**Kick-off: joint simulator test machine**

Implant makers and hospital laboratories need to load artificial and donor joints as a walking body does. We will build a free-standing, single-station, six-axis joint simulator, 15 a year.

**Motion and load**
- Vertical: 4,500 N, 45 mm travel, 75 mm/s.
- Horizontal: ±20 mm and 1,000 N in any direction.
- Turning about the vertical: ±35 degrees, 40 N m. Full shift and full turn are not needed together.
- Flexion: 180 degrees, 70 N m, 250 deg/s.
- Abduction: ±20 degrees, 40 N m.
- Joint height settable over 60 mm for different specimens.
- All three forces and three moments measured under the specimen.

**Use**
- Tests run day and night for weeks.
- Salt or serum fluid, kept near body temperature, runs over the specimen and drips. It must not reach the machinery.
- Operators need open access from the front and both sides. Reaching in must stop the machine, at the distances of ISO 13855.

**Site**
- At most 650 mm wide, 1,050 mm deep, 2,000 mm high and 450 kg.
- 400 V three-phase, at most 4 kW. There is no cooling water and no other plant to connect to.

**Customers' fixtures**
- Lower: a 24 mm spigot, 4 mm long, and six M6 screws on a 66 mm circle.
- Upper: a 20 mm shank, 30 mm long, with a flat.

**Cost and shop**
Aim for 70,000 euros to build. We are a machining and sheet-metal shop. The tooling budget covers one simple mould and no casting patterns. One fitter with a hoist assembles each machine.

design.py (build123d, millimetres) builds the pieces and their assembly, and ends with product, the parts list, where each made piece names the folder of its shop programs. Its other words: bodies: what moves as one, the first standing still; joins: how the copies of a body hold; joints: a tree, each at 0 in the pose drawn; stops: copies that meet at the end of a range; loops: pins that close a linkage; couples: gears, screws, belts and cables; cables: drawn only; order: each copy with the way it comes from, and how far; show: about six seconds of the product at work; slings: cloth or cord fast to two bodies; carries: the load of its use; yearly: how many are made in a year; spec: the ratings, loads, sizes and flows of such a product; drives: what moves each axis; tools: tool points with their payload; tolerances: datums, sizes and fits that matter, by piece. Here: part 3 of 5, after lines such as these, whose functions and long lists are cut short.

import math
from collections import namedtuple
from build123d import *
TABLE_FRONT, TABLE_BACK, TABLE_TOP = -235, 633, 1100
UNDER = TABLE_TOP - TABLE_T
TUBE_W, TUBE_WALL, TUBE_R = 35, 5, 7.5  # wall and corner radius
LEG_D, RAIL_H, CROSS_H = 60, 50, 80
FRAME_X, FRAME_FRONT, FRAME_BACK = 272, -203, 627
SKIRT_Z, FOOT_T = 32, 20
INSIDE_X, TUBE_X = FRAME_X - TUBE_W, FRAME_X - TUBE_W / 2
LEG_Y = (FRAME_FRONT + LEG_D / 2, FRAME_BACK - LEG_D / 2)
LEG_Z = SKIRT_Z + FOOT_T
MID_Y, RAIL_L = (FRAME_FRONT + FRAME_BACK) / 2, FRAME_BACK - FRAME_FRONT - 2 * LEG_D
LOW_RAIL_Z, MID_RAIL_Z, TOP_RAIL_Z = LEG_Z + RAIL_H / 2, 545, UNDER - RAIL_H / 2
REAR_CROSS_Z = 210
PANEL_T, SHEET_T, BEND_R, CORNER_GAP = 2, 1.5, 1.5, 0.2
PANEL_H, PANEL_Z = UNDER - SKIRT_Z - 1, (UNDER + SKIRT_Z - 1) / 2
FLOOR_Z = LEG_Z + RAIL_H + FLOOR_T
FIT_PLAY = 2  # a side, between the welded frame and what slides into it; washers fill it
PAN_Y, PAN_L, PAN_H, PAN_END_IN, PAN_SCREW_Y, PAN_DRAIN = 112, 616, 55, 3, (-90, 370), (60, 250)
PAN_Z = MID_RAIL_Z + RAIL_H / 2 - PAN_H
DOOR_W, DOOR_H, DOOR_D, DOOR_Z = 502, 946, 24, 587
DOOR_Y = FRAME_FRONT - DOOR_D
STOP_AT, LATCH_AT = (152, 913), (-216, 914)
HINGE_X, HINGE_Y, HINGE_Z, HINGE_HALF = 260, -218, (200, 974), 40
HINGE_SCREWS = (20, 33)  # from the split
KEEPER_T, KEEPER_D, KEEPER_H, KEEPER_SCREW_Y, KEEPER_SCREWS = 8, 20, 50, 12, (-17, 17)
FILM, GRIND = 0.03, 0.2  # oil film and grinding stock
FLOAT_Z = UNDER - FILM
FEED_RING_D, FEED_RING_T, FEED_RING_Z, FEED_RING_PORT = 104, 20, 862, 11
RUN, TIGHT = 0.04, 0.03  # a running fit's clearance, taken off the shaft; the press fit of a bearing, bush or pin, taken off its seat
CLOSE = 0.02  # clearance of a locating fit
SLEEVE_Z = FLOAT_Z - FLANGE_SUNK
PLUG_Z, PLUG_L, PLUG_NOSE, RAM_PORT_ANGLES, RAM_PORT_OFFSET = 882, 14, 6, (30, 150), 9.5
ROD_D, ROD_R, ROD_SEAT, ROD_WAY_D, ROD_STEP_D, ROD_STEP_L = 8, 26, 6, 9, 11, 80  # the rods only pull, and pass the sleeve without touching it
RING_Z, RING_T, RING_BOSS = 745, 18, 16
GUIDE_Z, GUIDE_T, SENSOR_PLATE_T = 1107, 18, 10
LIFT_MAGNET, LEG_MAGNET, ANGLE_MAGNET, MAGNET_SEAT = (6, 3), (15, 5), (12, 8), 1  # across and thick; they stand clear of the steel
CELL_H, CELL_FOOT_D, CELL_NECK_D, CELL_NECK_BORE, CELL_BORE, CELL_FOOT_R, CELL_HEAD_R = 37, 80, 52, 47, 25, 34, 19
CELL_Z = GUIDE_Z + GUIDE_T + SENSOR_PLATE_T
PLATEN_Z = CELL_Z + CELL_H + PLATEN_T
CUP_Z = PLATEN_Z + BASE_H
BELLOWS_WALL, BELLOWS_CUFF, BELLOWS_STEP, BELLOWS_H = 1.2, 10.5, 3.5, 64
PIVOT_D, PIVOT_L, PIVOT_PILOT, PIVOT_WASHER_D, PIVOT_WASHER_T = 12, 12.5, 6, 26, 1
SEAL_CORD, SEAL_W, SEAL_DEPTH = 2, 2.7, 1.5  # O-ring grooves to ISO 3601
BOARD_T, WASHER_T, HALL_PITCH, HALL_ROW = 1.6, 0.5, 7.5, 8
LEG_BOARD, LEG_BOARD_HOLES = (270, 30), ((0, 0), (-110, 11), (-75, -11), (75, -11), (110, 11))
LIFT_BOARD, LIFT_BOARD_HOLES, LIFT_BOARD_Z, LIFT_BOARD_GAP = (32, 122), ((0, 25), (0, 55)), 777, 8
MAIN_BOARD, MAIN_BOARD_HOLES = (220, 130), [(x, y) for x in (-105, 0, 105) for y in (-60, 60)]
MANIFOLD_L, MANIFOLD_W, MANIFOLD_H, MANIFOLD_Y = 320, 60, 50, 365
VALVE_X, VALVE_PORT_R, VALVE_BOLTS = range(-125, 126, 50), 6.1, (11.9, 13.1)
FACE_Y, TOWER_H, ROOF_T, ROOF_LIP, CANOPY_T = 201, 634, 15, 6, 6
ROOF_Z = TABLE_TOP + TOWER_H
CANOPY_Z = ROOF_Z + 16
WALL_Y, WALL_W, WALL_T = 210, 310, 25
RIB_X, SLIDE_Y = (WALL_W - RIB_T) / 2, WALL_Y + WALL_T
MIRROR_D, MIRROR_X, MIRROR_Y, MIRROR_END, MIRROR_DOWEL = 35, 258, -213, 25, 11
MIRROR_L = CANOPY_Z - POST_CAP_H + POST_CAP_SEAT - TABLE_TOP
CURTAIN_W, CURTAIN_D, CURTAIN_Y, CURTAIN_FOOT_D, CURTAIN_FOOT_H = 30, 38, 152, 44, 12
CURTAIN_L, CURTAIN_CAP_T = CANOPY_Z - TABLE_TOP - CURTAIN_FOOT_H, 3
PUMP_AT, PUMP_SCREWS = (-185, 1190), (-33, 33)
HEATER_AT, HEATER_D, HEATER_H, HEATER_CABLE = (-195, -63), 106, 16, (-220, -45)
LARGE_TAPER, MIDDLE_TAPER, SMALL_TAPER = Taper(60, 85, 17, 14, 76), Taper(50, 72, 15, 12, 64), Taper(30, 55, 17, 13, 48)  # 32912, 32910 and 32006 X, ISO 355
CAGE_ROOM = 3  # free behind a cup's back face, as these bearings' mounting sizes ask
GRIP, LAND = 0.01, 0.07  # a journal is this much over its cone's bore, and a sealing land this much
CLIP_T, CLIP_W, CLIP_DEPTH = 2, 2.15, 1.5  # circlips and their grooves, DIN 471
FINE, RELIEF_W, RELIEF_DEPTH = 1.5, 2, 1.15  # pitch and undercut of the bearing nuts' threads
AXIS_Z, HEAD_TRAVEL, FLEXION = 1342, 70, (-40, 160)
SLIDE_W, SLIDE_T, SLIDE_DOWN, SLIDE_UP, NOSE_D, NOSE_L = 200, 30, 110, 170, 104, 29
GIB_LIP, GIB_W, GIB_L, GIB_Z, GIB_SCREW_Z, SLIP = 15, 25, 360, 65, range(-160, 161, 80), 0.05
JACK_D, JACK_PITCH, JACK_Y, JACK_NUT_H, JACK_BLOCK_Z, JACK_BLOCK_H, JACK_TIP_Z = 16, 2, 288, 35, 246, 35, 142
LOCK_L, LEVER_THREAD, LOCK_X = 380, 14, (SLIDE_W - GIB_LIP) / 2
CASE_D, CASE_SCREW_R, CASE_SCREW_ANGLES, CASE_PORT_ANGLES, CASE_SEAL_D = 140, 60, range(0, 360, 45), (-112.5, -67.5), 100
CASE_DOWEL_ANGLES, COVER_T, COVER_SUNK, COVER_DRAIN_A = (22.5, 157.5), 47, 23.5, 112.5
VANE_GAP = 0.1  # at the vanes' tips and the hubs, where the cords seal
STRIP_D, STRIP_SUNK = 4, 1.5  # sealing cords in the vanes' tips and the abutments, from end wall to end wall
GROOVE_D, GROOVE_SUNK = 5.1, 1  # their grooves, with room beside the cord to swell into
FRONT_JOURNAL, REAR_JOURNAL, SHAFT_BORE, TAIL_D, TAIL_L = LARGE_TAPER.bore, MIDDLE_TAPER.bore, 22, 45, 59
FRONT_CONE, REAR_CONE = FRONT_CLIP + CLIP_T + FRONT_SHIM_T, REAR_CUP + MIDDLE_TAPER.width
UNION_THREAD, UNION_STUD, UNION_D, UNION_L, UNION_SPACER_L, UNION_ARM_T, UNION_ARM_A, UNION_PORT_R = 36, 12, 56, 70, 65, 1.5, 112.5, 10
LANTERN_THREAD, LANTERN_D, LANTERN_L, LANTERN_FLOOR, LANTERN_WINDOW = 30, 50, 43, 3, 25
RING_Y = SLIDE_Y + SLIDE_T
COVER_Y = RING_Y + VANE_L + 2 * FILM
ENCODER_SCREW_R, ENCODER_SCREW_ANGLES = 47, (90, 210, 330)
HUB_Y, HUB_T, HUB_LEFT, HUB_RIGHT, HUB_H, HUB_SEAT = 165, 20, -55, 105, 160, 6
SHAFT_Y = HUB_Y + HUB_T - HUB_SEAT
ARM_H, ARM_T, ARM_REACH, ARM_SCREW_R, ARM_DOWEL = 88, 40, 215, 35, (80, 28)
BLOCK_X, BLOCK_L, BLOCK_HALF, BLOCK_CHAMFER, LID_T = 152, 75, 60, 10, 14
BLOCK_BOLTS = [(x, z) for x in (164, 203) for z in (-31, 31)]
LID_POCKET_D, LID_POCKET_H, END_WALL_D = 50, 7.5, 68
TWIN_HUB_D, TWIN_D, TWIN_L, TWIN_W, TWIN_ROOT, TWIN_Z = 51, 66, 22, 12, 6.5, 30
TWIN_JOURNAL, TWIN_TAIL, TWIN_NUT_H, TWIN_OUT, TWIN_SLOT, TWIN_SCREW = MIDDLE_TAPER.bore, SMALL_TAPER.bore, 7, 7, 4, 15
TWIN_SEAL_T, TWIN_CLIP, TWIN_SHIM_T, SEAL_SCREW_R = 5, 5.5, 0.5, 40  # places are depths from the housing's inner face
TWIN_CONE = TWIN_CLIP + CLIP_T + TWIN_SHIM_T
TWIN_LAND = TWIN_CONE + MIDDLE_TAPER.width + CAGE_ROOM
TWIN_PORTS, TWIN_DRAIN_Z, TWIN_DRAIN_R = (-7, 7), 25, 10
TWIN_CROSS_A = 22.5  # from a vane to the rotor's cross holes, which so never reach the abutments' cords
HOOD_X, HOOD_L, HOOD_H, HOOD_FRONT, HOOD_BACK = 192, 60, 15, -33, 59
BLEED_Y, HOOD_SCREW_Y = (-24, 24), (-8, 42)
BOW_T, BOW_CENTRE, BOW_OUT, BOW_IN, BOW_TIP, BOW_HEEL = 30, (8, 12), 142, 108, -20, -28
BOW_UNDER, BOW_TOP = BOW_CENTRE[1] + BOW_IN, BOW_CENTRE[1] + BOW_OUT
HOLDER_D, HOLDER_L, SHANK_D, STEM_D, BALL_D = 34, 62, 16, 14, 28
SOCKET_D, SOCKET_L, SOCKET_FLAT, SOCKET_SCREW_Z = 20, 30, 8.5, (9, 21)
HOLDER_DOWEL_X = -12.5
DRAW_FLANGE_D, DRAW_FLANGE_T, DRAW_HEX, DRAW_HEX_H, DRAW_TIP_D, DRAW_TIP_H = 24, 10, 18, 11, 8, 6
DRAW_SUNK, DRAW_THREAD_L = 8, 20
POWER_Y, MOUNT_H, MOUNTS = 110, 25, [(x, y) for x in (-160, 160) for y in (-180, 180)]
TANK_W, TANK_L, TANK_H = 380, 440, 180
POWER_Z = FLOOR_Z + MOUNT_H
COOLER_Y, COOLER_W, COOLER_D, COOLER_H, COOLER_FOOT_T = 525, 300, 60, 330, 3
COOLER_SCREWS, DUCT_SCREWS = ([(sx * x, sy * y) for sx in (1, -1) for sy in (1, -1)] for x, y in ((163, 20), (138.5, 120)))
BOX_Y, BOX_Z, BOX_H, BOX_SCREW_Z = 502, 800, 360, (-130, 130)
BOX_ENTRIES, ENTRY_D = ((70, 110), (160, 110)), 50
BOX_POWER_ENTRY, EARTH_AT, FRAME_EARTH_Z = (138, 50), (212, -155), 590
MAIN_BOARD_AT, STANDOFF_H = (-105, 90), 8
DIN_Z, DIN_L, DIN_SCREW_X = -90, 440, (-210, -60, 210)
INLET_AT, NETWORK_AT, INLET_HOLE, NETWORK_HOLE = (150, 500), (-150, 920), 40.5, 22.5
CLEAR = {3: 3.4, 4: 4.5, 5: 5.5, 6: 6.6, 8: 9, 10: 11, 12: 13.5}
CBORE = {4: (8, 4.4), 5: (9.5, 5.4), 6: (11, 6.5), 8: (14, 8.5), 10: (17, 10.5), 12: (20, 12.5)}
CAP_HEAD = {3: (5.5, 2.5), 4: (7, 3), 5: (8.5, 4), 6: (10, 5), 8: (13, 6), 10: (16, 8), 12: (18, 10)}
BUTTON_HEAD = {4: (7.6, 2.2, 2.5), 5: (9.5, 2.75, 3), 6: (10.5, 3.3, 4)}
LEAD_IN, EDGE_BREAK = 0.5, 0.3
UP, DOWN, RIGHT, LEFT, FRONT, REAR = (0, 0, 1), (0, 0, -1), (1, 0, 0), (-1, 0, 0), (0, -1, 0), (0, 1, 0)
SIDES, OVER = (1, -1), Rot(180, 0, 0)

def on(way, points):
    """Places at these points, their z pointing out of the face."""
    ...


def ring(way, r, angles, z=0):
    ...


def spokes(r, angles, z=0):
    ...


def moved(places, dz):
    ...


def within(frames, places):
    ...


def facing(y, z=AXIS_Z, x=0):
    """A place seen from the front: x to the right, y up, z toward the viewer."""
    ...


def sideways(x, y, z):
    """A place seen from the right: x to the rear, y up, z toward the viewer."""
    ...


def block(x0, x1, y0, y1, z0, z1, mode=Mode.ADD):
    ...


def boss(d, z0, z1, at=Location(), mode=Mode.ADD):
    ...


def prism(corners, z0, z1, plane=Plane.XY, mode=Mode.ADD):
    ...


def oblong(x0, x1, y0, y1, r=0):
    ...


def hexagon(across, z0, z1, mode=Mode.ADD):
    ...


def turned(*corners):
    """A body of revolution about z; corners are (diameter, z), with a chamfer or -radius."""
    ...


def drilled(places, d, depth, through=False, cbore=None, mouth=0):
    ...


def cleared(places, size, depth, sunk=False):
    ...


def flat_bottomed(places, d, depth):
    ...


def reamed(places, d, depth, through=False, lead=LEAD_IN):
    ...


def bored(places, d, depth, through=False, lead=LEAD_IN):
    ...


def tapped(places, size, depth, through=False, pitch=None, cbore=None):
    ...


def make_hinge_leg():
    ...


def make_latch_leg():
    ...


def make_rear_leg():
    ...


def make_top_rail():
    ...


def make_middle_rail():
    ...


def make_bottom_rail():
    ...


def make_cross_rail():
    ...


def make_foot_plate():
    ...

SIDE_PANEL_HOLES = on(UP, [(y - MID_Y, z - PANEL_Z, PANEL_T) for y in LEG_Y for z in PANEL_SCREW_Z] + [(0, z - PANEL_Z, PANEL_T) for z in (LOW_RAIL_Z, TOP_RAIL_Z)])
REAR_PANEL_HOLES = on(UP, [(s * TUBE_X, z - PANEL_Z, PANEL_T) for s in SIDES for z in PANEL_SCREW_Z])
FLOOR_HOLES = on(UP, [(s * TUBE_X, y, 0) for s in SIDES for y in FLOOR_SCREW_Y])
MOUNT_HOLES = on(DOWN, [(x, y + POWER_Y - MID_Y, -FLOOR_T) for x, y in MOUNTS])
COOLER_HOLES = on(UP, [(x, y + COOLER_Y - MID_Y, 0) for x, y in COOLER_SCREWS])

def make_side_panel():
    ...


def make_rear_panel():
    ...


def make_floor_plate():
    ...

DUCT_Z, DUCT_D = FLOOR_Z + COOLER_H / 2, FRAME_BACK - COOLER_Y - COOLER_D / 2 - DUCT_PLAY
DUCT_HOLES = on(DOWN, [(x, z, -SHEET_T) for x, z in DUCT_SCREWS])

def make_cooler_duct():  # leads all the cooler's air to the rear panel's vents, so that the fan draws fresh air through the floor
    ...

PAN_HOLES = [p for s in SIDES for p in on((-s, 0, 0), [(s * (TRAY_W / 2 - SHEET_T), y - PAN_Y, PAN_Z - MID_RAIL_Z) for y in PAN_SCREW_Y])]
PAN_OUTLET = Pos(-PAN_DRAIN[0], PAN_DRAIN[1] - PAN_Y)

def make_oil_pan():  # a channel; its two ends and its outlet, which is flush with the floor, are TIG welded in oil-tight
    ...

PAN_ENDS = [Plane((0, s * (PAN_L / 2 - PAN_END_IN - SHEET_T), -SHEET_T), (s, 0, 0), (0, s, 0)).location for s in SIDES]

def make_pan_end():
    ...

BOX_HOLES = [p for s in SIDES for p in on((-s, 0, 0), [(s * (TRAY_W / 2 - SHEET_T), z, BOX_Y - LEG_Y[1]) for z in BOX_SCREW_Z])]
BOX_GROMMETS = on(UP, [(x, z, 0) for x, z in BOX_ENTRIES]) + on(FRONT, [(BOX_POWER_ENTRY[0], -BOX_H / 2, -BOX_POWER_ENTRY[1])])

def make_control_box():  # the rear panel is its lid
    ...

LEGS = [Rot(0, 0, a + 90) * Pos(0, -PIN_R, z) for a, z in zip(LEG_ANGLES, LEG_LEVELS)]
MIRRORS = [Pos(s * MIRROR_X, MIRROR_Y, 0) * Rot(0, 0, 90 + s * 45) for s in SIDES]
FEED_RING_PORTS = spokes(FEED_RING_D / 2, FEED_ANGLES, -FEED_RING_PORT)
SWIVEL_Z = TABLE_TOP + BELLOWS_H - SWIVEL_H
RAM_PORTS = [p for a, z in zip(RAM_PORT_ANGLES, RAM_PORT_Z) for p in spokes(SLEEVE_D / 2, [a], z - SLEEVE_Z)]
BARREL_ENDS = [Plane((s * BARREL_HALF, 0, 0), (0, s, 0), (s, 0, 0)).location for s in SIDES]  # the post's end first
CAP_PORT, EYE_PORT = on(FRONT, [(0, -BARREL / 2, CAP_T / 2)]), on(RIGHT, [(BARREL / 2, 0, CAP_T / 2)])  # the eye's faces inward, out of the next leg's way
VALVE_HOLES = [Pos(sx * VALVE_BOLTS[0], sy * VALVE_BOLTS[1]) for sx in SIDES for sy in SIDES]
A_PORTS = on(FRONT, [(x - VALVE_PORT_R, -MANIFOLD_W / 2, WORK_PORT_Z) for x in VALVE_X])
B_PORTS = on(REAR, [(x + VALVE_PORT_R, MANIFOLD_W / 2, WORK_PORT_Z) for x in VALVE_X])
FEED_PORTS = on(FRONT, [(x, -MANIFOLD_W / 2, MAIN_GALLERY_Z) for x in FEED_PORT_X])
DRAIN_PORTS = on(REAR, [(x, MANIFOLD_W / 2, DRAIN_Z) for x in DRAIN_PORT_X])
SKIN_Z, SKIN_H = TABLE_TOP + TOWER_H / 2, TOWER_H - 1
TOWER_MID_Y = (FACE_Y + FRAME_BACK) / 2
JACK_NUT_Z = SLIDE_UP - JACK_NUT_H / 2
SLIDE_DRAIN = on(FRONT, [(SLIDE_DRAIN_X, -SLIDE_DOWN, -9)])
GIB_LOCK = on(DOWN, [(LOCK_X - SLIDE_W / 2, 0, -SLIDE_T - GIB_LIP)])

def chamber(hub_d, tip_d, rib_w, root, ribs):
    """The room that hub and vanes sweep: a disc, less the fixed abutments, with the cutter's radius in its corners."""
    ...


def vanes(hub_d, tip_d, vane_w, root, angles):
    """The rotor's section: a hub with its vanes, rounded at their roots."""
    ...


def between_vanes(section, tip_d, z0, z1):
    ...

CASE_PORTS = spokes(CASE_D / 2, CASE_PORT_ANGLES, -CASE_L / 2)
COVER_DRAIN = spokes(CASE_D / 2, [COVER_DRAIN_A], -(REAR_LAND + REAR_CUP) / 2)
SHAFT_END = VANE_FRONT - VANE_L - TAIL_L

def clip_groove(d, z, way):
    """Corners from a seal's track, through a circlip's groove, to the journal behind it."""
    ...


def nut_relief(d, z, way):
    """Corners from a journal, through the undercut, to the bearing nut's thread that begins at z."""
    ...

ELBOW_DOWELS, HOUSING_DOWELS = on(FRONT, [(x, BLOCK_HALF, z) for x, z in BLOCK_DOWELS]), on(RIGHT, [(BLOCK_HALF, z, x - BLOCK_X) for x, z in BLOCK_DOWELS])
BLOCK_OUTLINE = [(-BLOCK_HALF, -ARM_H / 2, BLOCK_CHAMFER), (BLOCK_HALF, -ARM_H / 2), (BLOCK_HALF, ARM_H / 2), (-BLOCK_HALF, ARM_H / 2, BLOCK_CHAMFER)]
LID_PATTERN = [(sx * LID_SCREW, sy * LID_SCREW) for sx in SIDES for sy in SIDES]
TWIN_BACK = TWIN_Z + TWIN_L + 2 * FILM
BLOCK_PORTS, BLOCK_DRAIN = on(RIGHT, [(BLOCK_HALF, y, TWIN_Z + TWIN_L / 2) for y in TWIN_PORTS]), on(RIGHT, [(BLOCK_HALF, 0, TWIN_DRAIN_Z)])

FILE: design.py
SEAL_SCREWS = ring(DOWN, SEAL_SCREW_R, (0, 180))
BLOCK_BLEEDS = on(REAR, [(y, ARM_H / 2, TWIN_Z + TWIN_L / 2) for y in BLEED_Y])
BLOCK_STRIPS, BLOCK_GROOVES = (ring(UP, TWIN_HUB_D / 2 + sunk, [0, 180], TWIN_BACK) for sunk in (STRIP_SUNK, GROOVE_SUNK))


def make_abduction_housing():  # seen from its cover; x points to the tower
    with BuildPart() as housing:
        prism(BLOCK_OUTLINE, 0, BLOCK_L)
        extrude(Pos(0, 0, TWIN_Z) * chamber(TWIN_HUB_D, TWIN_D, 10, TWIN_ROOT, [0, 180]), BLOCK_L - TWIN_Z, mode=Mode.SUBTRACT)
        boss(END_WALL_D + 2 * SEAL_W, BLOCK_L - SEAL_DEPTH, BLOCK_L, mode=Mode.SUBTRACT)
        bored([Pos(0, 0, BLOCK_L)], END_WALL_D, BLOCK_L - TWIN_BACK, lead=0)
        cup = TWIN_CONE + MIDDLE_TAPER.width
        bored(on(DOWN, [(0, 0, 0)]), MIDDLE_TAPER.outside - TIGHT, cup)
        bored(on(DOWN, [(0, 0, cup)]), MIDDLE_TAPER.shoulder, TWIN_LAND - cup, lead=0)
        bored([Pos(0, 0, TWIN_Z)], TWIN_JOURNAL + LAND, TWIN_Z - TWIN_LAND, True, lead=0)
        tapped(SEAL_SCREWS, 4, 10)  # their washers keep the lip seal in
        flat_bottomed(BLOCK_GROOVES, GROOVE_D, TWIN_BACK - TWIN_Z)
        tapped([Pos(x, y, BLOCK_L) for x, y in LID_PATTERN], 6, 14)
        tapped(on(RIGHT, [(BLOCK_HALF, z, x - BLOCK_X) for x, z in BLOCK_BOLTS]), 10, 23)
        reamed(HOUSING_DOWELS, 8, 12)
        tapped(BLOCK_PORTS, 6, 8)
        drilled(BLOCK_PORTS, 3, BLOCK_HALF - TWIN_HUB_D / 2 - 0.5)
        tapped(BLOCK_DRAIN, 8, 8, pitch=1)
        drilled(BLOCK_DRAIN, 4, BLOCK_HALF - MIDDLE_TAPER.shoulder / 2 + 2)
        tapped(BLOCK_BLEEDS, 6, 7)  # the hoses hold as much oil as a stroke moves, so the chambers are bled
        drilled(BLOCK_BLEEDS, 2.5, 27)
        tapped(on(REAR, [(y, ARM_H / 2, HOOD_X - BLOCK_X) for y in HOOD_SCREW_Y]), 4, 7)
    return housing.part


HOOD_HOLES = [Pos(0, y, HOOD_H) for y in HOOD_SCREW_Y]


def make_abduction_hood():  # covers the bleed nipples
    with BuildPart() as hood:
        prism(oblong(-HOOD_L / 2, HOOD_L / 2, HOOD_FRONT, HOOD_BACK, 3), 0, HOOD_H)
        cleared(HOOD_HOLES, 4, HOOD_H, sunk=True)
        flat_bottomed(on(DOWN, [(BLOCK_X + TWIN_Z + TWIN_L / 2 - HOOD_X, y, 0) for y in BLEED_Y]), 12, HOOD_H - 3)
    return hood.part


LID_HOLES = [Pos(x, y, LID_T) for x, y in LID_PATTERN]
END_WALL_L, SENSOR_D, LID_CABLE_Z = BLOCK_L - TWIN_BACK, 22, (LID_POCKET_H + LID_T) / 2
SENSOR_L, SENSOR_FLOOR = 5, 1  # the angle sensor reads its magnet through the floor of its seat, which keeps the oil from the cable's way


def make_abduction_wall():  # closes the chambers and carries the outer bearing; pressed in, H7/p6, down to the abutments; its z = 0 is the cover's face
    with BuildPart() as wall:
        d, seat, land, cup = END_WALL_D + TIGHT, SMALL_TAPER.outside - TIGHT, TWIN_TAIL + LAND, -SMALL_TAPER.width
        turned((seat, 0, LEAD_IN), (d, 0, 0.3), (d, -END_WALL_L, 0.3), (land, -END_WALL_L), (land, cup - CAGE_ROOM), (SMALL_TAPER.shoulder, cup - CAGE_ROOM, -1),
               (SMALL_TAPER.shoulder, cup), (seat, cup))
    return wall.part


def make_abduction_cover():
    with BuildPart() as cover:
        prism(BLOCK_OUTLINE, 0, LID_T)
        bored(on(DOWN, [(0, 0, 0)]), LID_POCKET_D, LID_POCKET_H)  # room for the bearing nut
        bored([Pos(0, 0, LID_T)], SENSOR_D, LID_T - LID_POCKET_H - SENSOR_FLOOR, lead=0.3)
        cleared(LID_HOLES, 6, LID_T, sunk=True)
        drilled(on(RIGHT, [(BLOCK_HALF, 0, LID_CABLE_Z)]), 4.2, BLOCK_HALF - SENSOR_D / 2 + 1)  # the angle sensor's cable
    return cover.part


TWIN_FRONT = TWIN_OUT + TWIN_Z + FILM
TWIN_THREAD = TWIN_OUT + BLOCK_L
TWIN_END = TWIN_THREAD + TWIN_NUT_H
TWIN_STRIPS, TWIN_GROOVES = (ring(UP, TWIN_D / 2 - sunk, [90, 270], TWIN_FRONT + TWIN_L) for sunk in (STRIP_SUNK, GROOVE_SUNK))


def make_abduction_rotor():  # of steel that is sold tempered; two vanes; cross holes link opposite chambers
    with BuildPart() as rotor:
        tip, back = TWIN_D - 2 * VANE_GAP, TWIN_FRONT + TWIN_L
        turned((0, 0), (TWIN_JOURNAL - RUN, 0, LEAD_IN), *clip_groove(TWIN_JOURNAL, TWIN_OUT + TWIN_CLIP, 1), (TWIN_JOURNAL + GRIP, TWIN_FRONT), (tip, TWIN_FRONT), (tip, back),
               (TWIN_TAIL + GRIP, back), *nut_relief(TWIN_TAIL, TWIN_THREAD, 1), (TWIN_TAIL, TWIN_END, 1), (0, TWIN_END))
        between_vanes(vanes(TWIN_HUB_D - 2 * VANE_GAP, TWIN_D, TWIN_W, TWIN_ROOT, [90, 270]), TWIN_D, TWIN_FRONT, back)
        block(-BOW_T / 2 - 0.02, BOW_T / 2 + 0.02, -TWIN_D, TWIN_D, 0, TWIN_SLOT, Mode.SUBTRACT)  # seat of the abduction arm
        tapped(on(DOWN, [(0, s * TWIN_SCREW, TWIN_SLOT) for s in SIDES]), 12, 22)
        for a, z in ((90 - TWIN_CROSS_A, 5), (90 + TWIN_CROSS_A, TWIN_L - 5)):
            drilled(spokes(TWIN_HUB_D / 2 + 0.5, [a], TWIN_FRONT + z), 4, TWIN_HUB_D + 1, True)
        flat_bottomed(TWIN_GROOVES, GROOVE_D, TWIN_L + 0.5)
        flat_bottomed([Pos(0, 0, TWIN_END)], ANGLE_MAGNET[0] + 0.1, ANGLE_MAGNET[1])
        drain = TWIN_OUT + TWIN_LAND - 1.5
        drilled([Pos(TWIN_DRAIN_R, 0, TWIN_END)], 5, TWIN_END - drain + 1)  # drains the outer bearing
        drilled(spokes(TWIN_JOURNAL / 2, [0], drain), 3, TWIN_JOURNAL / 2 - TWIN_DRAIN_R)
    return rotor.part


BOW_X, BOW_SEAT_X = BOW_CENTRE[0] + BOW_IN, BLOCK_X - TWIN_OUT + TWIN_SLOT
BOW_SUNK = CBORE[12][1] - 0.5
BOW_HOLES = on(LEFT, [(BOW_X, s * TWIN_SCREW, 0) for s in SIDES])
BOW_SET_SCREW = [Pos(0, (BOW_UNDER + BOW_TOP) / 2, BOW_T / 2)]
SHANK_L = BOW_TOP - BOW_UNDER - DRAW_SUNK


def make_abduction_arm():  # seen from the front; its origin is the gimbal's centre. Two M12 clamp it with 140 kN; the test load needs 98
    with BuildPart() as arm:
        heel = BOW_CENTRE[0] + BOW_OUT
        prism([(BOW_TIP, BOW_UNDER, 1), (BOW_X, BOW_UNDER, -BOW_IN), (BOW_X, BOW_HEEL, 1), (heel, BOW_HEEL, 1), (heel, BOW_TOP, -BOW_OUT), (BOW_TIP, BOW_TOP, 1)], -BOW_T / 2, BOW_T / 2)
        prism(oblong(-HOLDER_D / 2, HOLDER_D / 2 + 9, BOW_UNDER - 20, BOW_UNDER, 9), -BOW_T, BOW_T, mode=Mode.SUBTRACT)  # flat seat of the holder
        block(BOW_SEAT_X, heel, BOW_HEEL, BOW_TOP, -BOW_T, BOW_T, Mode.SUBTRACT)  # flat, so that it bears on the whole end of the rotor
        reamed(on(FRONT, [(HOLDER_DOWEL_X, BOW_UNDER, 0)]), 5, 7, lead=0.3)
        drilled(moved(BOW_HOLES, 2), CLEAR[12], BOW_OUT - BOW_IN + 2, True, cbore=(CBORE[12][0], BOW_SUNK + 2))
        flat_bottomed(on(REAR, [(0, BOW_TOP, 0)]), DRAW_FLANGE_D + 1, DRAW_SUNK)
        reamed(on(REAR, [(0, BOW_TOP - DRAW_SUNK, 0)]), SHANK_D, SHANK_L, True)
        tapped(BOW_SET_SCREW, 4, (BOW_T - SHANK_D) / 2 + 0.5, True)
    return arm.part


DRAW_RUN_OUT, DRAW_ROOT_R = 4, 0.5

def make_drawbolt():  # M16 x 1.5 with a fitted shank; its 120 kN keep the holder's shoulder shut to 600 N m, and the test load at full flexion gives 540
    with BuildPart() as bolt:
        shank, flange = SHANK_D - RUN, SHANK_L + DRAW_FLANGE_T
        top, corners = flange + DRAW_HEX_H, DRAW_HEX / math.cos(math.radians(30))
        turned((0, top + DRAW_TIP_H), (DRAW_TIP_D, top + DRAW_TIP_H, 1), (DRAW_TIP_D, top), (DRAW_FLANGE_D, top), (DRAW_FLANGE_D, SHANK_L, 0.3), (shank, SHANK_L, -DRAW_ROOT_R),
               (shank, DRAW_RUN_OUT + 1), (SHANK_D, DRAW_RUN_OUT), (SHANK_D, -DRAW_THREAD_L, 1), (0, -DRAW_THREAD_L))
        with BuildSketch(Plane.XY.offset(flange)):
            Circle(DRAW_FLANGE_D)
            RegularPolygon(corners / 2, 6, mode=Mode.SUBTRACT)
        extrude(amount=DRAW_HEX_H, mode=Mode.SUBTRACT)
    return bolt.part


SOCKET_SCREWS = on(REAR, [(0, HOLDER_D / 2, z - HOLDER_L) for z in SOCKET_SCREW_Z])


def make_upper_holder():
    with BuildPart() as holder:
        turned((0, 0), (HOLDER_D, 0, LEAD_IN), (HOLDER_D, -HOLDER_L, 1), (SOCKET_D, -HOLDER_L, LEAD_IN), (SOCKET_D, SOCKET_L - HOLDER_L), (0, SOCKET_L - HOLDER_L))
        tapped([Location()], SHANK_D, DRAW_THREAD_L + 2.5, pitch=FINE)
        drilled([Pos(HOLDER_DOWEL_X, 0)], 5.1, 7)
        tapped(SOCKET_SCREWS, 8, (HOLDER_D - SOCKET_D) / 2 + 1, True)  # on the flat of the specimen's shank they clock it and carry the axial torque
    return holder.part


STEM_L, NECK_L = BOW_UNDER - HOLDER_L, 16


def make_dummy_stem():  # carries the head of a dummy joint at the gimbal's centre; it tapers with the bending of the test load at full flexion
    with BuildPart() as stem:
        shank, neck = SOCKET_D - CLOSE, STEM_D - RUN
        turned((0, SOCKET_L), (shank, SOCKET_L, 1), (shank, 0), (neck, NECK_L - STEM_L), (neck, -STEM_L, LEAD_IN), (0, -STEM_L))
        block(-SOCKET_D, SOCKET_D, SOCKET_FLAT, SOCKET_D, SOCKET_SCREW_Z[0] - 4.5, SOCKET_L, Mode.SUBTRACT)
    return stem.part


# ================================================================ Boards

def bare_board(size, holes):
    with BuildPart() as board:
        with BuildSketch():
            RectangleRounded(*size, 2)
            with Locations(holes):
                Circle(1.6, mode=Mode.SUBTRACT)
        extrude(amount=BOARD_T)
    return board.part


def make_leg_board():  # a row of Hall sensors under each of the piston's magnets
    return bare_board(LEG_BOARD, LEG_BOARD_HOLES)


def make_lift_board():  # hangs from the sleeve, with a row of Hall sensors beside the path of the guide ring's magnet
    return bare_board(LIFT_BOARD, LIFT_BOARD_HOLES)


def make_interface_board():  # bridge amplifiers, converters and valve drivers
    return bare_board(MAIN_BOARD, MAIN_BOARD_HOLES)


# ================================================================ Standard parts

def shank(d, length):
    return [(d, 0), (d, -length, min(0.12 * d, 0.6)), (0, -length)]


def cap_screw(d, length):  # ISO 4762
    with BuildPart() as screw:
        head, key = CAP_HEAD[d]
        turned((0, d), (head, d, d / 10), (head, 0), *shank(d, length))
        hexagon(key, 0.45 * d, d, Mode.SUBTRACT)
    return screw.part


def button_screw(d, length):  # ISO 7380
    with BuildPart() as screw:
        head, high, key = BUTTON_HEAD[d]
        turned((0, high), (0.66 * head, high, -0.9 * high), (head, 0.15 * high), (head, 0), *shank(d, length))
        hexagon(key, 0.35 * high, high, Mode.SUBTRACT)
    return screw.part


def set_screw(d, length, key):  # ISO 4026, and socket plugs
    with BuildPart() as screw:
        turned((0, 0), *shank(d, length))
        hexagon(key, -0.55 * min(d, length), 0, Mode.SUBTRACT)
    return screw.part


def threaded_rod(d, length):  # DIN 976
    with BuildPart() as rod:
        turned((0, 0), *shank(d, length))
    return rod.part


SHOULDER_L = 20


def shoulder_screw():  # ISO 7379, 12 x 20 with M10
    with BuildPart() as screw:
        turned((0, 9), (18, 9, 0.8), (18, 0), (PIVOT_D - RUN, 0), (PIVOT_D - RUN, -SHOULDER_L), (10, -SHOULDER_L), (10, -SHOULDER_L - 16, 0.6), (0, -SHOULDER_L - 16))
        hexagon(6, 4, 9, Mode.SUBTRACT)
    return screw.part


def nut(d, across, high):
    with BuildPart() as part:
        hexagon(across, 0, high)
        boss(d, 0, high, mode=Mode.SUBTRACT)
    return part.part


def bush(bore, outside, length):
    """Washers, needle bearings, lip seals and band clamps, standing on z = 0."""
    with BuildPart() as part:
        turned((bore, 0), (outside, 0), (outside, length), (bore, length))
    return part.part


def raceway(taper):
    """The ends of the line on which a tapered roller bearing's rings part; the cone's back is z = 0."""
    return (taper.outside - 4, taper.width - taper.cup_w), ((taper.bore + taper.outside) / 2 + 1, taper.width)


def taper_cup(taper):
    with BuildPart() as part:
        wide, narrow = raceway(taper)
        turned(wide, (taper.outside, wide[1]), (taper.outside, taper.width), narrow)
    return part.part


def taper_cone(taper):  # with its rollers
    with BuildPart() as part:
        wide, narrow = ((d - CLOSE, z) for d, z in raceway(taper))
        turned((taper.bore, 0), (wide[0], 0), wide, narrow, (taper.bore, taper.width))
    return part.part


def circlip(d):  # DIN 471
    with BuildPart() as clip:
        turned((d - 2 * CLIP_DEPTH, 0), (d + 8, 0), (d + 8, CLIP_T), (d - 2 * CLIP_DEPTH, CLIP_T))
        block(0, d, -2, 2, 0, CLIP_T, Mode.SUBTRACT)
    return clip.part


def snap_ring(snap):
    with BuildPart() as clip:
        outside = snap.floor + 2 * snap.wide
        turned((snap.floor, 0), (outside, 0), (outside, snap.thick), (snap.floor, snap.thick))
        block(0, outside, -2, 2, 0, snap.thick, Mode.SUBTRACT)
    return clip.part


def band_clamp(seat, wide):
    """Drawn up on a cuff of the bellows."""
    return bush(seat + 2 * BELLOWS_WALL - 0.2, seat + 2 * BELLOWS_WALL + 1.2, wide)


def bearing_nut(d, outside, high):  # DIN 981
    with BuildPart() as part:
        turned((d, 0), (outside, 0, 1), (outside, high, 1), (d, high))
        with PolarLocations(outside / 2, 4):
            Box(4, 5, 2 * high, mode=Mode.SUBTRACT)
    return part.part


def dowel(d, length, lead=0.1):  # ISO 2338, and disc magnets
    with BuildPart() as pin:
        turned((0, 0), (d, 0, lead * d), (d, length, lead * d), (0, length))
    return pin.part


def cord(groove_l):
    with BuildPart() as seal:
        boss(STRIP_D, -groove_l, 0)
    return seal.part


def o_ring(bore):
    with BuildPart() as seal:
        Torus(bore / 2 + SEAL_CORD / 2, SEAL_CORD / 2)
    return seal.part


def fitting(thread, thread_l, across, ferrule, length, bore):
    """A straight hose end; z = 0 is the port's face."""
    with BuildPart() as end:
        turned((0, length), (ferrule, length, 1), (ferrule, 1), (thread + 0.5, 1), (thread + 0.5, 0), (thread, 0), (thread, -thread_l, 0.5), (0, -thread_l))
        hexagon(across, 0, 0.3 * length)
        boss(bore, -thread_l, length, mode=Mode.SUBTRACT)
    return end.part


def bleed_nipple():
    with BuildPart() as nipple:
        turned((0, 11), (5, 11, 1), (5, 0), (6, 0), (6, -6, 0.5), (0, -6))
        hexagon(8, 0, 5)
    return nipple.part


BANJO_OUT = Plane((0, 0, 14), FRONT, RIGHT).location


def banjo():
    """The right-angled end of a main hose, which leaves along x."""
    with BuildPart() as end:
        turned((0, 26), (24, 26, -4), (24, 0, 1), (16, 0), (16, -10, 0.5), (0, -10))
        hexagon(22, 26, 33)
        boss(19, 0, MAIN_FITTING_L, BANJO_OUT)
        boss(8, -10, 18, mode=Mode.SUBTRACT)
        boss(8, 0, MAIN_FITTING_L, BANJO_OUT, Mode.SUBTRACT)
    return end.part


def grommet(hole, bore):
    with BuildPart() as part:
        turned((bore, 2), (hole + 4, 2, 1), (hole + 4, 0), (hole, 0), (hole, -SHEET_T), (hole + 1, -SHEET_T), (hole - 1, -SHEET_T - 2), (bore, -SHEET_T - 2))
    return part.part


def cap_plug(hole, head, length):
    with BuildPart() as plug:
        turned((0, 2.5), (head, 2.5, -2), (head, 0), (hole + 0.1, 0), (hole + 0.1, -length, 0.5), (hole - 3, -length), (hole - 3, 0), (0, 0))
    return plug.part


def clinch_nut():
    with BuildPart() as part:
        turned((4, 2), (7.9, 2), (7.9, 0), (5.4, 0), (5.4, -0.9), (4, -0.9))
    return part.part


# ================================================================ Bought units

FOOT_STUD, FITTING_L, MAIN_FITTING_L, MICRO_FITTING_L, OUTLET_L = 70, 20, 36, 14, 30


def make_levelling_foot():
    with BuildPart() as foot:
        turned((0, FOOT_STUD), (16, FOOT_STUD, 1), (16, 14), (22, 14), (50, 8), (50, 0, 1), (0, 0))
        hexagon(17, 14, 22)
    return foot.part


HINGE_BACK = FRAME_FRONT - HINGE_Y
HINGE_HOLES = on(FRONT, [(0, -8, -s) for s in HINGE_SCREWS])


def make_hinge_base():
    with BuildPart() as leaf:
        prism([(-8, HINGE_BACK), (-8, -8, -8), (8, -8, -8), (8, HINGE_BACK)], -HINGE_HALF, 0)
        boss(6, 0, 12)
        drilled(HINGE_HOLES, CLEAR[5], 8 + HINGE_BACK, True, cbore=(CBORE[5][0], 12))
    return leaf.part


def make_hinge_leaf():
    with BuildPart() as leaf:
        prism([(DOOR_W / 2 - HINGE_X, 10), (DOOR_W / 2 - HINGE_X, -8, -2), (8, -8, -8), (8, 10, -6)], 0, HINGE_HALF)
        boss(6.1, 0, 13, mode=Mode.SUBTRACT)
        tapped(on(LEFT, [(DOOR_W / 2 - HINGE_X, 5, s) for s in HINGE_SCREWS]), 5, 10, True)
    return leaf.part


LATCH_GRIP, CAM_T = DOOR_D + KEEPER_D, 3
CAM_SCREW = on(DOWN, [(0, 0, -LATCH_GRIP - CAM_T)])


def make_latch_body():
    with BuildPart() as body:
        turned((14, 4), (28, 4, 1.5), (28, 0), (22, 0), (22, 1 - LATCH_GRIP), (14, 1 - LATCH_GRIP))
    return body.part


def make_latch_spindle():
    with BuildPart() as spindle:
        turned((0, 3), (13.9, 3), (13.9, -LATCH_GRIP), (0, -LATCH_GRIP))
        hexagon(8, -3, 3, Mode.SUBTRACT)
        block(-4, 4, -4, 4, -LATCH_GRIP - CAM_T + 0.2, -LATCH_GRIP)
        tapped(on(DOWN, [(0, 0, -LATCH_GRIP - CAM_T + 0.2)]), 5, 11, True)
    return spindle.part


def make_latch_cam():
    with BuildPart() as cam:
        prism([(-19, -7, -2), (8, -7, -7), (8, 7, -7), (-19, 7, -2)], -LATCH_GRIP - CAM_T, -LATCH_GRIP)
        block(-4, 4, -4, 4, -LATCH_GRIP - CAM_T, -LATCH_GRIP, Mode.SUBTRACT)
    return cam.part


def operator(*front):
    turned(*front, (22, 0), (22, -14), (0, -14))


def make_selector():
    with BuildPart() as selector:
        operator((0, 9), (24, 9), (29, 7), (29, 0))
        prism(oblong(-3.5, 3.5, -12, 12, 3), 9, 22, Plane.XY.rotated((0, 0, -40)))
    return selector.part


def make_key_switch():
    with BuildPart() as switch:
        operator((0, 12), (20, 12, 1), (22, 9), (29, 7), (29, 0))
        prism([(-4, 12), (4, 12), (11, 22, -4), (11, 36, -6), (-11, 36, -6), (-11, 22, -4)], -1, 1, Plane.YZ)
    return switch.part


def make_lamp():
    with BuildPart() as lamp:
        operator((0, 11), (26, 11, -5), (26, 4), (29, 4, 0.5), (29, 0))
    return lamp.part


STOP_COLLAR_H = 12


def make_stop_button():
    with BuildPart() as button:
        turned((0, 46), (40, 46, -9), (40, 33, -2), (24, 31), (24, STOP_COLLAR_H), (22, STOP_COLLAR_H), (22, -14), (0, -14))
    return button.part


def make_stop_collar():
    with BuildPart() as collar:
        turned((22.3, STOP_COLLAR_H), (30, STOP_COLLAR_H, 1), (34, 0), (22.3, 0))
    return collar.part


CONTACT_L = 40


def make_contact_block():
    with BuildPart() as contacts:
        boss(30, -14, 0)
        prism(oblong(-15, 15, -15, 15, 3), -CONTACT_L, -14)
        boss(22, -13.5, 0, mode=Mode.SUBTRACT)
    return contacts.part


LENS_W, LENS_D, CURTAIN_END = 11, 3, 5
CURTAIN_SECTION = oblong(-CURTAIN_W / 2, CURTAIN_W / 2, -CURTAIN_D / 2, CURTAIN_D / 2, 4)
CURTAIN_ENDS = on(DOWN, [(0, 0, CURTAIN_CAP_T)]) + [Pos(0, 0, CURTAIN_L - CURTAIN_CAP_T)]


def make_curtain_bar():
    with BuildPart() as bar:
        prism(CURTAIN_SECTION, CURTAIN_CAP_T, CURTAIN_L - CURTAIN_CAP_T)
        block(-LENS_W / 2, LENS_W / 2, -CURTAIN_D / 2, LENS_D - CURTAIN_D / 2, CURTAIN_END, CURTAIN_L - CURTAIN_END, Mode.SUBTRACT)
        for side in SIDES:  # mounting slots
            block(side * (CURTAIN_W / 2 - 1.5), side * CURTAIN_W, 4, 8, CURTAIN_END, CURTAIN_L - CURTAIN_END, Mode.SUBTRACT)
        tapped(CURTAIN_ENDS, 6, 14, True)
    return bar.part


def make_curtain_cap():
    with BuildPart() as cap:
        prism(CURTAIN_SECTION, 0, CURTAIN_CAP_T)
        cleared([Pos(0, 0, CURTAIN_CAP_T)], 6, CURTAIN_CAP_T)
    return cap.part


def make_curtain_lens():
    with BuildPart() as lens:
        block(-LENS_W / 2, LENS_W / 2, 0.5 - CURTAIN_D / 2, LENS_D - CURTAIN_D / 2, CURTAIN_END, CURTAIN_L - CURTAIN_END)
    return lens.part


MIRROR_T, MIRROR_W = 2, 30


def make_mirror():
    with BuildPart() as glass:
        block(0, MIRROR_T, -MIRROR_W / 2, MIRROR_W / 2, MIRROR_END + 2, MIRROR_L - MIRROR_END - 2)
    return glass.part


PUMP_MOTOR_L = 85


def make_fluid_pump():
    with BuildPart() as pump:
        prism([(-42, -42, 10), (42, -42, 10), (42, 60, 24), (-42, 60, 24)], 0, 36)
        prism([(-45, -4, -8), (-30, -30, -6), (30, -30, -6), (45, -4, -8), (0, 20, -22)], 36, 54)
        block(-28, 28, -66, -42, 0, 14)
        block(-26, -14, 50, 76, 4, 16)  # the lever that opens it for the tube
        boss(9, 50, 54, mode=Mode.SUBTRACT)
        boss(42, -PUMP_MOTOR_L, 0)
        tapped(on(DOWN, [(0, s, 0) for s in PUMP_SCREWS]), 4, 11, True)
    return pump.part


def make_gauge():
    with BuildPart() as gauge:
        turned((CELL_NECK_D, -4), (CELL_NECK_D + 1, -4), (CELL_NECK_D + 1, 4), (CELL_NECK_D, 4))
        block(0, CELL_NECK_D, -5, 5, -4, 4, Mode.INTERSECT)
    return gauge.part


VALVE_BODY_H, VALVE_H = 19, 40


def make_servo_valve():
    with BuildPart() as valve:
        prism(oblong(-17, 17, -20, 20, 3), 0, VALVE_BODY_H)
        turned((0, VALVE_H), (26, VALVE_H, -4), (26, VALVE_BODY_H), (0, VALVE_BODY_H))
        cleared(moved(VALVE_HOLES, VALVE_BODY_H), 4, VALVE_BODY_H)
        flat_bottomed(ring(DOWN, VALVE_PORT_R, range(0, 360, 90)), 3.8, 4)
    return valve.part


def make_encoder_stator():
    with BuildPart() as stator:
        turned((57, 0), (104, 0), (104, -5), (70, -5), (70, -11), (57, -11))
        cleared(ring(DOWN, ENCODER_SCREW_R, ENCODER_SCREW_ANGLES, -5), 3, 5)
    return stator.part


UNION_FRONT, UNION_SHAFT_D, SLIP_RING_L, SPIGOT_L = TAIL_L + LANTERN_L - COVER_T - FILM - UNION_SPACER_L, 30, 20, 14
UNION_PORTS = on(REAR, [(0, UNION_D / 2, z) for z in (-26, -42, -58)])
UNION_CABLE = on(REAR, [(0, 11, -UNION_L - SLIP_RING_L / 2)])
*UNION_OUTLETS, UNION_DRAIN, UNION_LEAD = ring(UP, UNION_PORT_R, (270, 90, 0, 180), UNION_STUD)


def make_union_shaft():  # it and the lantern are screwed in with threadlocker
    with BuildPart() as shaft:
        d = UNION_SHAFT_D - RUN
        turned((0, UNION_STUD), (UNION_THREAD, UNION_STUD, 1), (UNION_THREAD, 0), (d, 0), (d, 5.1 - UNION_L), (0, 5.1 - UNION_L))
        hexagon(41, -8, 0)
        tapped(UNION_OUTLETS, 6, 8, True)
        tapped([UNION_DRAIN], 8, 9, True, pitch=1)
    return shaft.part


def make_union_housing():  # rides on its shaft; a springy arm keeps it from turning
    with BuildPart() as housing:
        arm = Plane.XY.rotated((0, 0, UNION_ARM_A))
        turned((UNION_SHAFT_D, UNION_FRONT), (UNION_D, UNION_FRONT), (UNION_D, -UNION_L, 2), (22, -UNION_L), (22, -UNION_L - SLIP_RING_L, 1), (0, -UNION_L - SLIP_RING_L),
               (0, 5 - UNION_L), (UNION_SHAFT_D, 5 - UNION_L))
        prism([(UNION_D / 2 - 5, -8), (CASE_SCREW_R + 8, -8, -8), (CASE_SCREW_R + 8, 8, -8), (UNION_D / 2 - 5, 8)], UNION_FRONT - UNION_ARM_T, UNION_FRONT, arm)
        cleared(ring(UP, CASE_SCREW_R, [UNION_ARM_A], UNION_FRONT), 6, UNION_ARM_T)
        for at in UNION_PORTS:
            boss(10, -2, SPIGOT_L, at)
    return housing.part


def make_lock_lever():  # its z = 0 is the end of the rod, on which it is set with threadlocker
    with BuildPart() as lever:
        turned((8, -LEVER_THREAD), (16, -LEVER_THREAD), (16, -4), (20, -4), (20, 18, -4), (0, 18), (0, 0), (8, 0))
        prism([(-4, 6), (4, 6), (6, 63, -5), (-6, 63, -5)], 6, 16)
    return lever.part


def make_angle_sensor():
    with BuildPart() as sensor:
        turned((0, 2), (26, 2, 1), (26, 0), (SENSOR_D - RUN, 0), (SENSOR_D - RUN, -SENSOR_L, 0.5), (0, -SENSOR_L))
    return sensor.part


def make_dummy_head():
    with BuildPart() as head:
        Sphere(BALL_D / 2)
        boss(STEM_D, 0, BALL_D, mode=Mode.SUBTRACT)
    return head.part


MOTOR_AT, MOTOR_D = (-85, TANK_H + 92), 165
PRESSURE_OUT, RELIEF_OUT, RETURN_IN, PAN_RETURN, DUMP_AT = (150, 195), (-165, 195), (-60, 195), (PAN_DRAIN[0], PAN_DRAIN[1] - POWER_Y), (70, 195)
OIL_SWITCH_AT, OIL_SWITCH_H = (150, 135), 40
MOTOR_BOX_X = 22
MOTOR_EARTH = on(REAR, [(MOTOR_BOX_X, 0, MOTOR_AT[1] + 28)])


def make_power_unit():
    with BuildPart() as unit:
        prism(oblong(-TANK_W / 2, TANK_W / 2, -TANK_L / 2, TANK_L / 2, 15), 0, TANK_H)
        motor = Plane((MOTOR_AT[0], 0, MOTOR_AT[1]), RIGHT, FRONT).location
        boss(MOTOR_D, -60, 200, motor)
        boss(110, -110, -60, motor)
        boss(85, -170, -110, motor)  # pump
        block(MOTOR_AT[0] - 70, MOTOR_AT[0] + 70, -130, 20, TANK_H, TANK_H + 50)
        block(0, 45, -90, 0, MOTOR_AT[1] - 45, MOTOR_AT[1] + 45)  # terminal box
        block(-10, 10, -90, 0, MOTOR_AT[1] - 30, MOTOR_AT[1] + 30)
        boss(70, TANK_H, TANK_H + 160, Pos(130, -150))  # pressure filter
        boss(100, TANK_H, TANK_H + 170, Pos(120, 50))  # accumulator
        boss(45, TANK_H, TANK_H + 35, Pos(130, -60))  # filler and breather
        boss(30, TANK_H, TANK_H + OIL_SWITCH_H, Pos(*OIL_SWITCH_AT))  # level and temperature switch
        block(45, 175, 175, 215, TANK_H, TANK_H + 40)  # relief and dump valve
        boss(30, TANK_H + 40, TANK_H + 90, Pos(*DUMP_AT))
        for at, d, top in ((PRESSURE_OUT, 20, 65), (RELIEF_OUT, 20, 25), (RETURN_IN, 20, 25), (PAN_RETURN, 32, 25)):
            boss(d, TANK_H, TANK_H + top, Pos(*at))
        tapped(on(DOWN, [(x, y, 0) for x, y in MOUNTS]), 8, 14, True)
        tapped(MOTOR_EARTH, 5, 10, True)
    return unit.part


def make_rubber_mount():
    with BuildPart() as mount:
        turned((0, MOUNT_H + 11), (8, MOUNT_H + 11, 0.6), (8, MOUNT_H), (40, MOUNT_H, 1), (40, 0, 1), (8, 0), (8, 11), (0, 11))
    return mount.part


COOLER_PORT_X = (-125, 125, -70)  # from the valves, to the tank, from the relief valve
COOLER_DUCT_HOLES = on(REAR, [(x, COOLER_D / 2, COOLER_H / 2 + z) for x, z in DUCT_SCREWS])


def make_oil_cooler():  # sheds the pump's 2.4 kW; the fan blows toward the rear
    with BuildPart() as cooler:
        block(-COOLER_W / 2, COOLER_W / 2, -COOLER_D / 2, COOLER_D / 2, 0, COOLER_H)
        prism(oblong(-COOLER_W / 2 - 24, COOLER_W / 2 + 24, -COOLER_D / 2, COOLER_D / 2, 3), 0, COOLER_FOOT_T)
        fan = Plane((0, -COOLER_D / 2, 190), RIGHT, FRONT).location
        boss(250, 0, 45, fan)
        boss(236, 15, 45, fan, Mode.SUBTRACT)
        boss(80, 15, 45, fan)
        for x in COOLER_PORT_X:
            boss(20, COOLER_H, COOLER_H + 22, Pos(x, 0))
        cleared([Pos(x, y, COOLER_FOOT_T) for x, y in COOLER_SCREWS], 6, COOLER_FOOT_T)
        tapped(COOLER_DUCT_HOLES, 5, 10, True)
    return cooler.part


DIN_HOLES = [Pos(-x, 0, 1) for x in DIN_SCREW_X]


def make_din_rail():  # EN 60715, 35 x 7.5
    with BuildPart() as rail:
        half = [(13.5, 0), (13.5, 6.5), (17.5, 6.5), (17.5, 7.5), (12.5, 7.5), (12.5, 1)]
        prism(half + [(-y, z) for y, z in half[::-1]], -DIN_L / 2, DIN_L / 2, Plane.YZ)
        cleared(DIN_HOLES, 4, 1)
    return rail.part


def rail_device(w, h, d):
    """Switchgear that clips onto the rail."""
    with BuildPart() as device:
        prism([(-h / 2, 4), (h / 2, 4), (h / 2, 0.75 * d), (h / 4, 0.75 * d), (h / 4, d), (-h / 4, d), (-h / 4, 0.75 * d), (-h / 2, 0.75 * d)], -w / 2, w / 2, Plane.YZ)
        block(-w, w, -17.5, 17.5, 6.5, 7.5, Mode.SUBTRACT)
        block(-w, w, -16.9, 16.9, 0, 7.5, Mode.SUBTRACT)
    return device.part


def panel_socket(thread, head, out, deep):
    with BuildPart() as socket:
        turned((0, 2), (head - 10, 2), (head - 10, out), (head - 4, out), (head - 4, 4), (head, 4), (head, 0), (thread, 0), (thread, -deep), (0, -deep))
    return socket.part


# ================================================================ Where things stand

TABLE = Pos(0, 0, TABLE_TOP)
FLOOR = Pos(0, MID_Y, FLOOR_Z)
TURNED = Rot(0, 0, 180)
SIDE_PANELS = [Plane((s * FRAME_X, MID_Y, PANEL_Z), (0, s, 0), (s, 0, 0)).location for s in SIDES]
REAR_PANEL = Plane((0, FRAME_BACK, PANEL_Z), LEFT, REAR).location
DOOR = facing(DOOR_Y, DOOR_Z)
HINGES = [Pos(HINGE_X, HINGE_Y, z) for z in HINGE_Z]
KEEPER = Pos(-INSIDE_X, FRAME_FRONT, LATCH_AT[1])
PAN = Pos(0, PAN_Y, PAN_Z) * Rot(0, 180, 0)
POWER, DUCT = Pos(0, POWER_Y, POWER_Z), facing(COOLER_Y + COOLER_D / 2, DUCT_Z)
BOX = facing(BOX_Y, BOX_Z)
BOX_INSIDE = Plane((0, BOX_Y + SHEET_T, BOX_Z), LEFT, REAR).location
DIN = BOX_INSIDE * Pos(0, DIN_Z)
EARTHS = [BOX_INSIDE * Pos(-EARTH_AT[0], EARTH_AT[1]), facing(FRAME_BACK, BOX_Z + EARTH_AT[1], EARTH_AT[0]),
          *on(LEFT, [(INSIDE_X, LEG_Y[1], FRAME_EARTH_Z)]), *within(POWER, MOTOR_EARTH)]  # on the box, on its lid, on the frame and on the pump's motor
MAIN_BOARD_PLACE = BOX_INSIDE * Pos(-MAIN_BOARD_AT[0], MAIN_BOARD_AT[1], STANDOFF_H - SHEET_T)
REAR_SOCKETS = [REAR_PANEL * Pos(-x, z - PANEL_Z, PANEL_T) for x, z in (INLET_AT, NETWORK_AT)]
DEVICES = {"breaker": (170, 54, 86, 72), "contactor": (110, 45, 80, 92), "supply": (45, 64, 124, 112), "safety": (-10, 23, 98, 112), "controller": (-130, 130, 100, 90)}  # x, width, height, depth
DEVICE_AT = {name: DIN * Pos(-size[0], 0, 0) for name, size in DEVICES.items()}
MANIFOLD = Pos(0, MANIFOLD_Y, UNDER)
FLOAT, SLEEVE, FEED_RING = (Pos(0, 0, z) for z in (FLOAT_Z, SLEEVE_Z, FEED_RING_Z))
RING, GUIDE, CELL, PLATEN, CUP = (Pos(0, 0, z) for z in (RING_Z, GUIDE_Z, CELL_Z, PLATEN_Z, CUP_Z))
LOWER_PISTON, PLUG, SWIVEL = RING * Pos(0, 0, -ROD_SEAT), Pos(0, 0, PLUG_Z), Pos(0, 0, SWIVEL_Z)
LEG_PISTONS = within(LEGS, [Plane((0, 0, 0), REAR, RIGHT).location])
EYES, CAPS = within(LEGS, BARREL_ENDS[:1]), within(LEGS, BARREL_ENDS[1:])
WALL = facing(WALL_Y, TABLE_TOP)
FACE, BACK = facing(FACE_Y, SKIN_Z), Plane((0, FRAME_BACK, SKIN_Z), LEFT, REAR).location
TOWER_SIDES = [Plane((s * FRAME_X, TOWER_MID_Y, SKIN_Z), (0, s, 0), (s, 0, 0)).location for s in SIDES]
ROOF, CANOPY = Pos(0, TOWER_MID_Y, ROOF_Z), Pos(0, 0, CANOPY_Z)
MIRROR_POSTS = within(TABLE, MIRRORS)
CURTAINS = [Pos(s * MIRROR_X, CURTAIN_Y, TABLE_TOP + CURTAIN_FOOT_H) for s in SIDES]
HEATER = TABLE * Pos(*HEATER_AT)
SLIDE, CASE, COVER, ROTOR, HUB = facing(SLIDE_Y), facing(RING_Y), facing(COVER_Y), facing(SHAFT_Y), facing(HUB_Y)
NOSE, LANTERN, UNION = SLIDE * Pos(0, 0, NOSE_L), ROTOR * Pos(0, 0, SHAFT_END), ROTOR * Pos(0, 0, SHAFT_END - LANTERN_L)
FRONT_BEARING, REAR_BEARING = NOSE * Pos(0, 0, -FRONT_CONE) * OVER, COVER * Pos(0, 0, -REAR_CONE)
GIBS = [SLIDE * Pos(0, GIB_Z) * Rot(0, 0, a) * Pos(SLIDE_W / 2, 0) for a in (0, 180)]
LOCKS = moved(within(GIBS, GIB_LOCK), LOCK_L - GIB_LIP)
JACK_NUT, JACK = CASE * Pos(0, JACK_NUT_Z), Pos(0, JACK_Y, AXIS_Z + JACK_BLOCK_Z)
CENTRE = Pos(0, 0, AXIS_Z)
BLOCK, LID, TWIN = (sideways(x, 0, AXIS_Z) for x in (BLOCK_X, BLOCK_X + BLOCK_L, BLOCK_X - TWIN_OUT))
INNER_BEARING, OUTER_BEARING = BLOCK * Pos(0, 0, TWIN_CONE), LID * OVER
HOOD, BOW, HOLDER = CENTRE * Pos(HOOD_X, 0, ARM_H / 2), facing(0), CENTRE * Pos(0, 0, BOW_UNDER)
HOSE_ENDS = {"manifold": within(MANIFOLD, A_PORTS + B_PORTS + FEED_PORTS + DRAIN_PORTS), "leg": within(EYES, EYE_PORT) + within(CAPS, CAP_PORT),
             "ram": within(SLEEVE, RAM_PORTS), "feed": within(FEED_RING, FEED_RING_PORTS),
             "flexion": within(CASE, CASE_PORTS) + within(SLIDE, SLIDE_DRAIN) + within(COVER, COVER_DRAIN)}


def each(piece, places):
    return [place * piece for place in places]


if __name__ == "__main__":
    panel_screw, skin_screw, board_screw = button_screw(5, 10), button_screw(4, 10), cap_screw(3, 8)
    hose_end, tray_screw, tray_washer = fitting(10, 8, 14, 10, FITTING_L, 4), button_screw(5, 12), bush(5.3, 15, FIT_PLAY)
    assembly = Compound(children=[
        Pos(TUBE_X, LEG_Y[0], LEG_Z) * make_hinge_leg(),  # Hinge leg-1

        Pos(-TUBE_X, LEG_Y[0], LEG_Z) * TURNED * make_latch_leg(),  # Latch leg-1
        *each(make_rear_leg(), [Pos(s * TUBE_X, LEG_Y[1], LEG_Z) * Rot(0, 0, 90 - 90 * s) for s in SIDES]),  # Rear leg
        *each(make_top_rail(), [Pos(s * TUBE_X, MID_Y, TOP_RAIL_Z) * Rot(0, 0, 90 - 90 * s) for s in SIDES]),  # Top rail
        *each(make_middle_rail(), [Pos(s * TUBE_X, MID_Y, MID_RAIL_Z) * Rot(0, 90 - 90 * s, 0) for s in SIDES]),  # Middle rail
        *each(make_bottom_rail(), [Pos(s * TUBE_X, MID_Y, LOW_RAIL_Z) * Rot(0, 0, 90 - 90 * s) for s in SIDES]),  # Bottom rail
        *each(make_cross_rail(), [Pos(0, FRAME_FRONT + TUBE_W / 2, SKIRT_Z + CROSS_H / 2), Pos(0, FRAME_BACK - TUBE_W / 2, REAR_CROSS_Z)]),  # Cross rail
        *each(make_foot_plate(), [Pos(s * TUBE_X, y, SKIRT_Z) for s in SIDES for y in LEG_Y]),  # Foot plate
        *each(make_levelling_foot(), [Pos(s * TUBE_X, y, 0) for s in SIDES for y in LEG_Y]),  # Levelling foot
        *each(nut(16, 24, 8), [Pos(s * TUBE_X, y, SKIRT_Z - 8) for s in SIDES for y in LEG_Y]),  # Foot nut
        *each(make_side_panel(), SIDE_PANELS),  # Side panel
        *each(panel_screw, within(SIDE_PANELS, SIDE_PANEL_HOLES)),  # Side panel screw
        REAR_PANEL * make_rear_panel(),  # Rear panel-1
        *each(panel_screw, within(REAR_PANEL, REAR_PANEL_HOLES)),  # Rear panel screw
        REAR_SOCKETS[0] * panel_socket(40, 60, 30, 30),  # Mains inlet-1
        REAR_SOCKETS[0] * Pos(0, 0, -PANEL_T - 7) * nut(40, 50, 7),  # Inlet nut-1
        REAR_SOCKETS[1] * panel_socket(22, 29, 10, 26),  # Network socket-1
        REAR_SOCKETS[1] * Pos(0, 0, -PANEL_T - 5) * nut(22, 27, 5),  # Socket nut-1
        FLOOR * make_floor_plate(),  # Floor plate-1
        *each(cap_screw(5, 10), within(FLOOR, FLOOR_HOLES)),  # Floor screw
        *each(cap_screw(6, 10), moved(within(FLOOR, COOLER_HOLES), COOLER_FOOT_T)),  # Cooler screw
        *each(make_rubber_mount(), [Pos(x, y + POWER_Y, FLOOR_Z) for x, y in MOUNTS]),  # Rubber mount
        *each(cap_screw(8, 12), within(FLOOR, MOUNT_HOLES)),  # Mount screw
        POWER * make_power_unit(),  # Power unit-1
        Pos(0, COOLER_Y, FLOOR_Z) * make_oil_cooler(),  # Oil cooler-1
        DUCT * make_cooler_duct(),  # Cooler duct-1
        *each(panel_screw, within(DUCT, DUCT_HOLES)),  # Duct screw
        PAN * make_oil_pan(),  # Oil pan-1
        *each(make_pan_end(), within(PAN, PAN_ENDS)),  # Pan end
        *each(tray_washer, moved(within(PAN, PAN_HOLES), -SHEET_T - FIT_PLAY)),  # Pan washer
        *each(tray_screw, within(PAN, PAN_HOLES)),  # Pan screw
        PAN * PAN_OUTLET * fitting(26, SHEET_T, 32, 25, OUTLET_L, 19),  # Pan outlet-1
        BOX * make_control_box(),  # Control box-1
        *each(tray_washer, moved(within(BOX, BOX_HOLES), -SHEET_T - FIT_PLAY)),  # Box washer
        *each(tray_screw, within(BOX, BOX_HOLES)),  # Box screw
        *each(grommet(ENTRY_D, ENTRY_D - 6), within(BOX, BOX_GROMMETS)),  # Box grommet
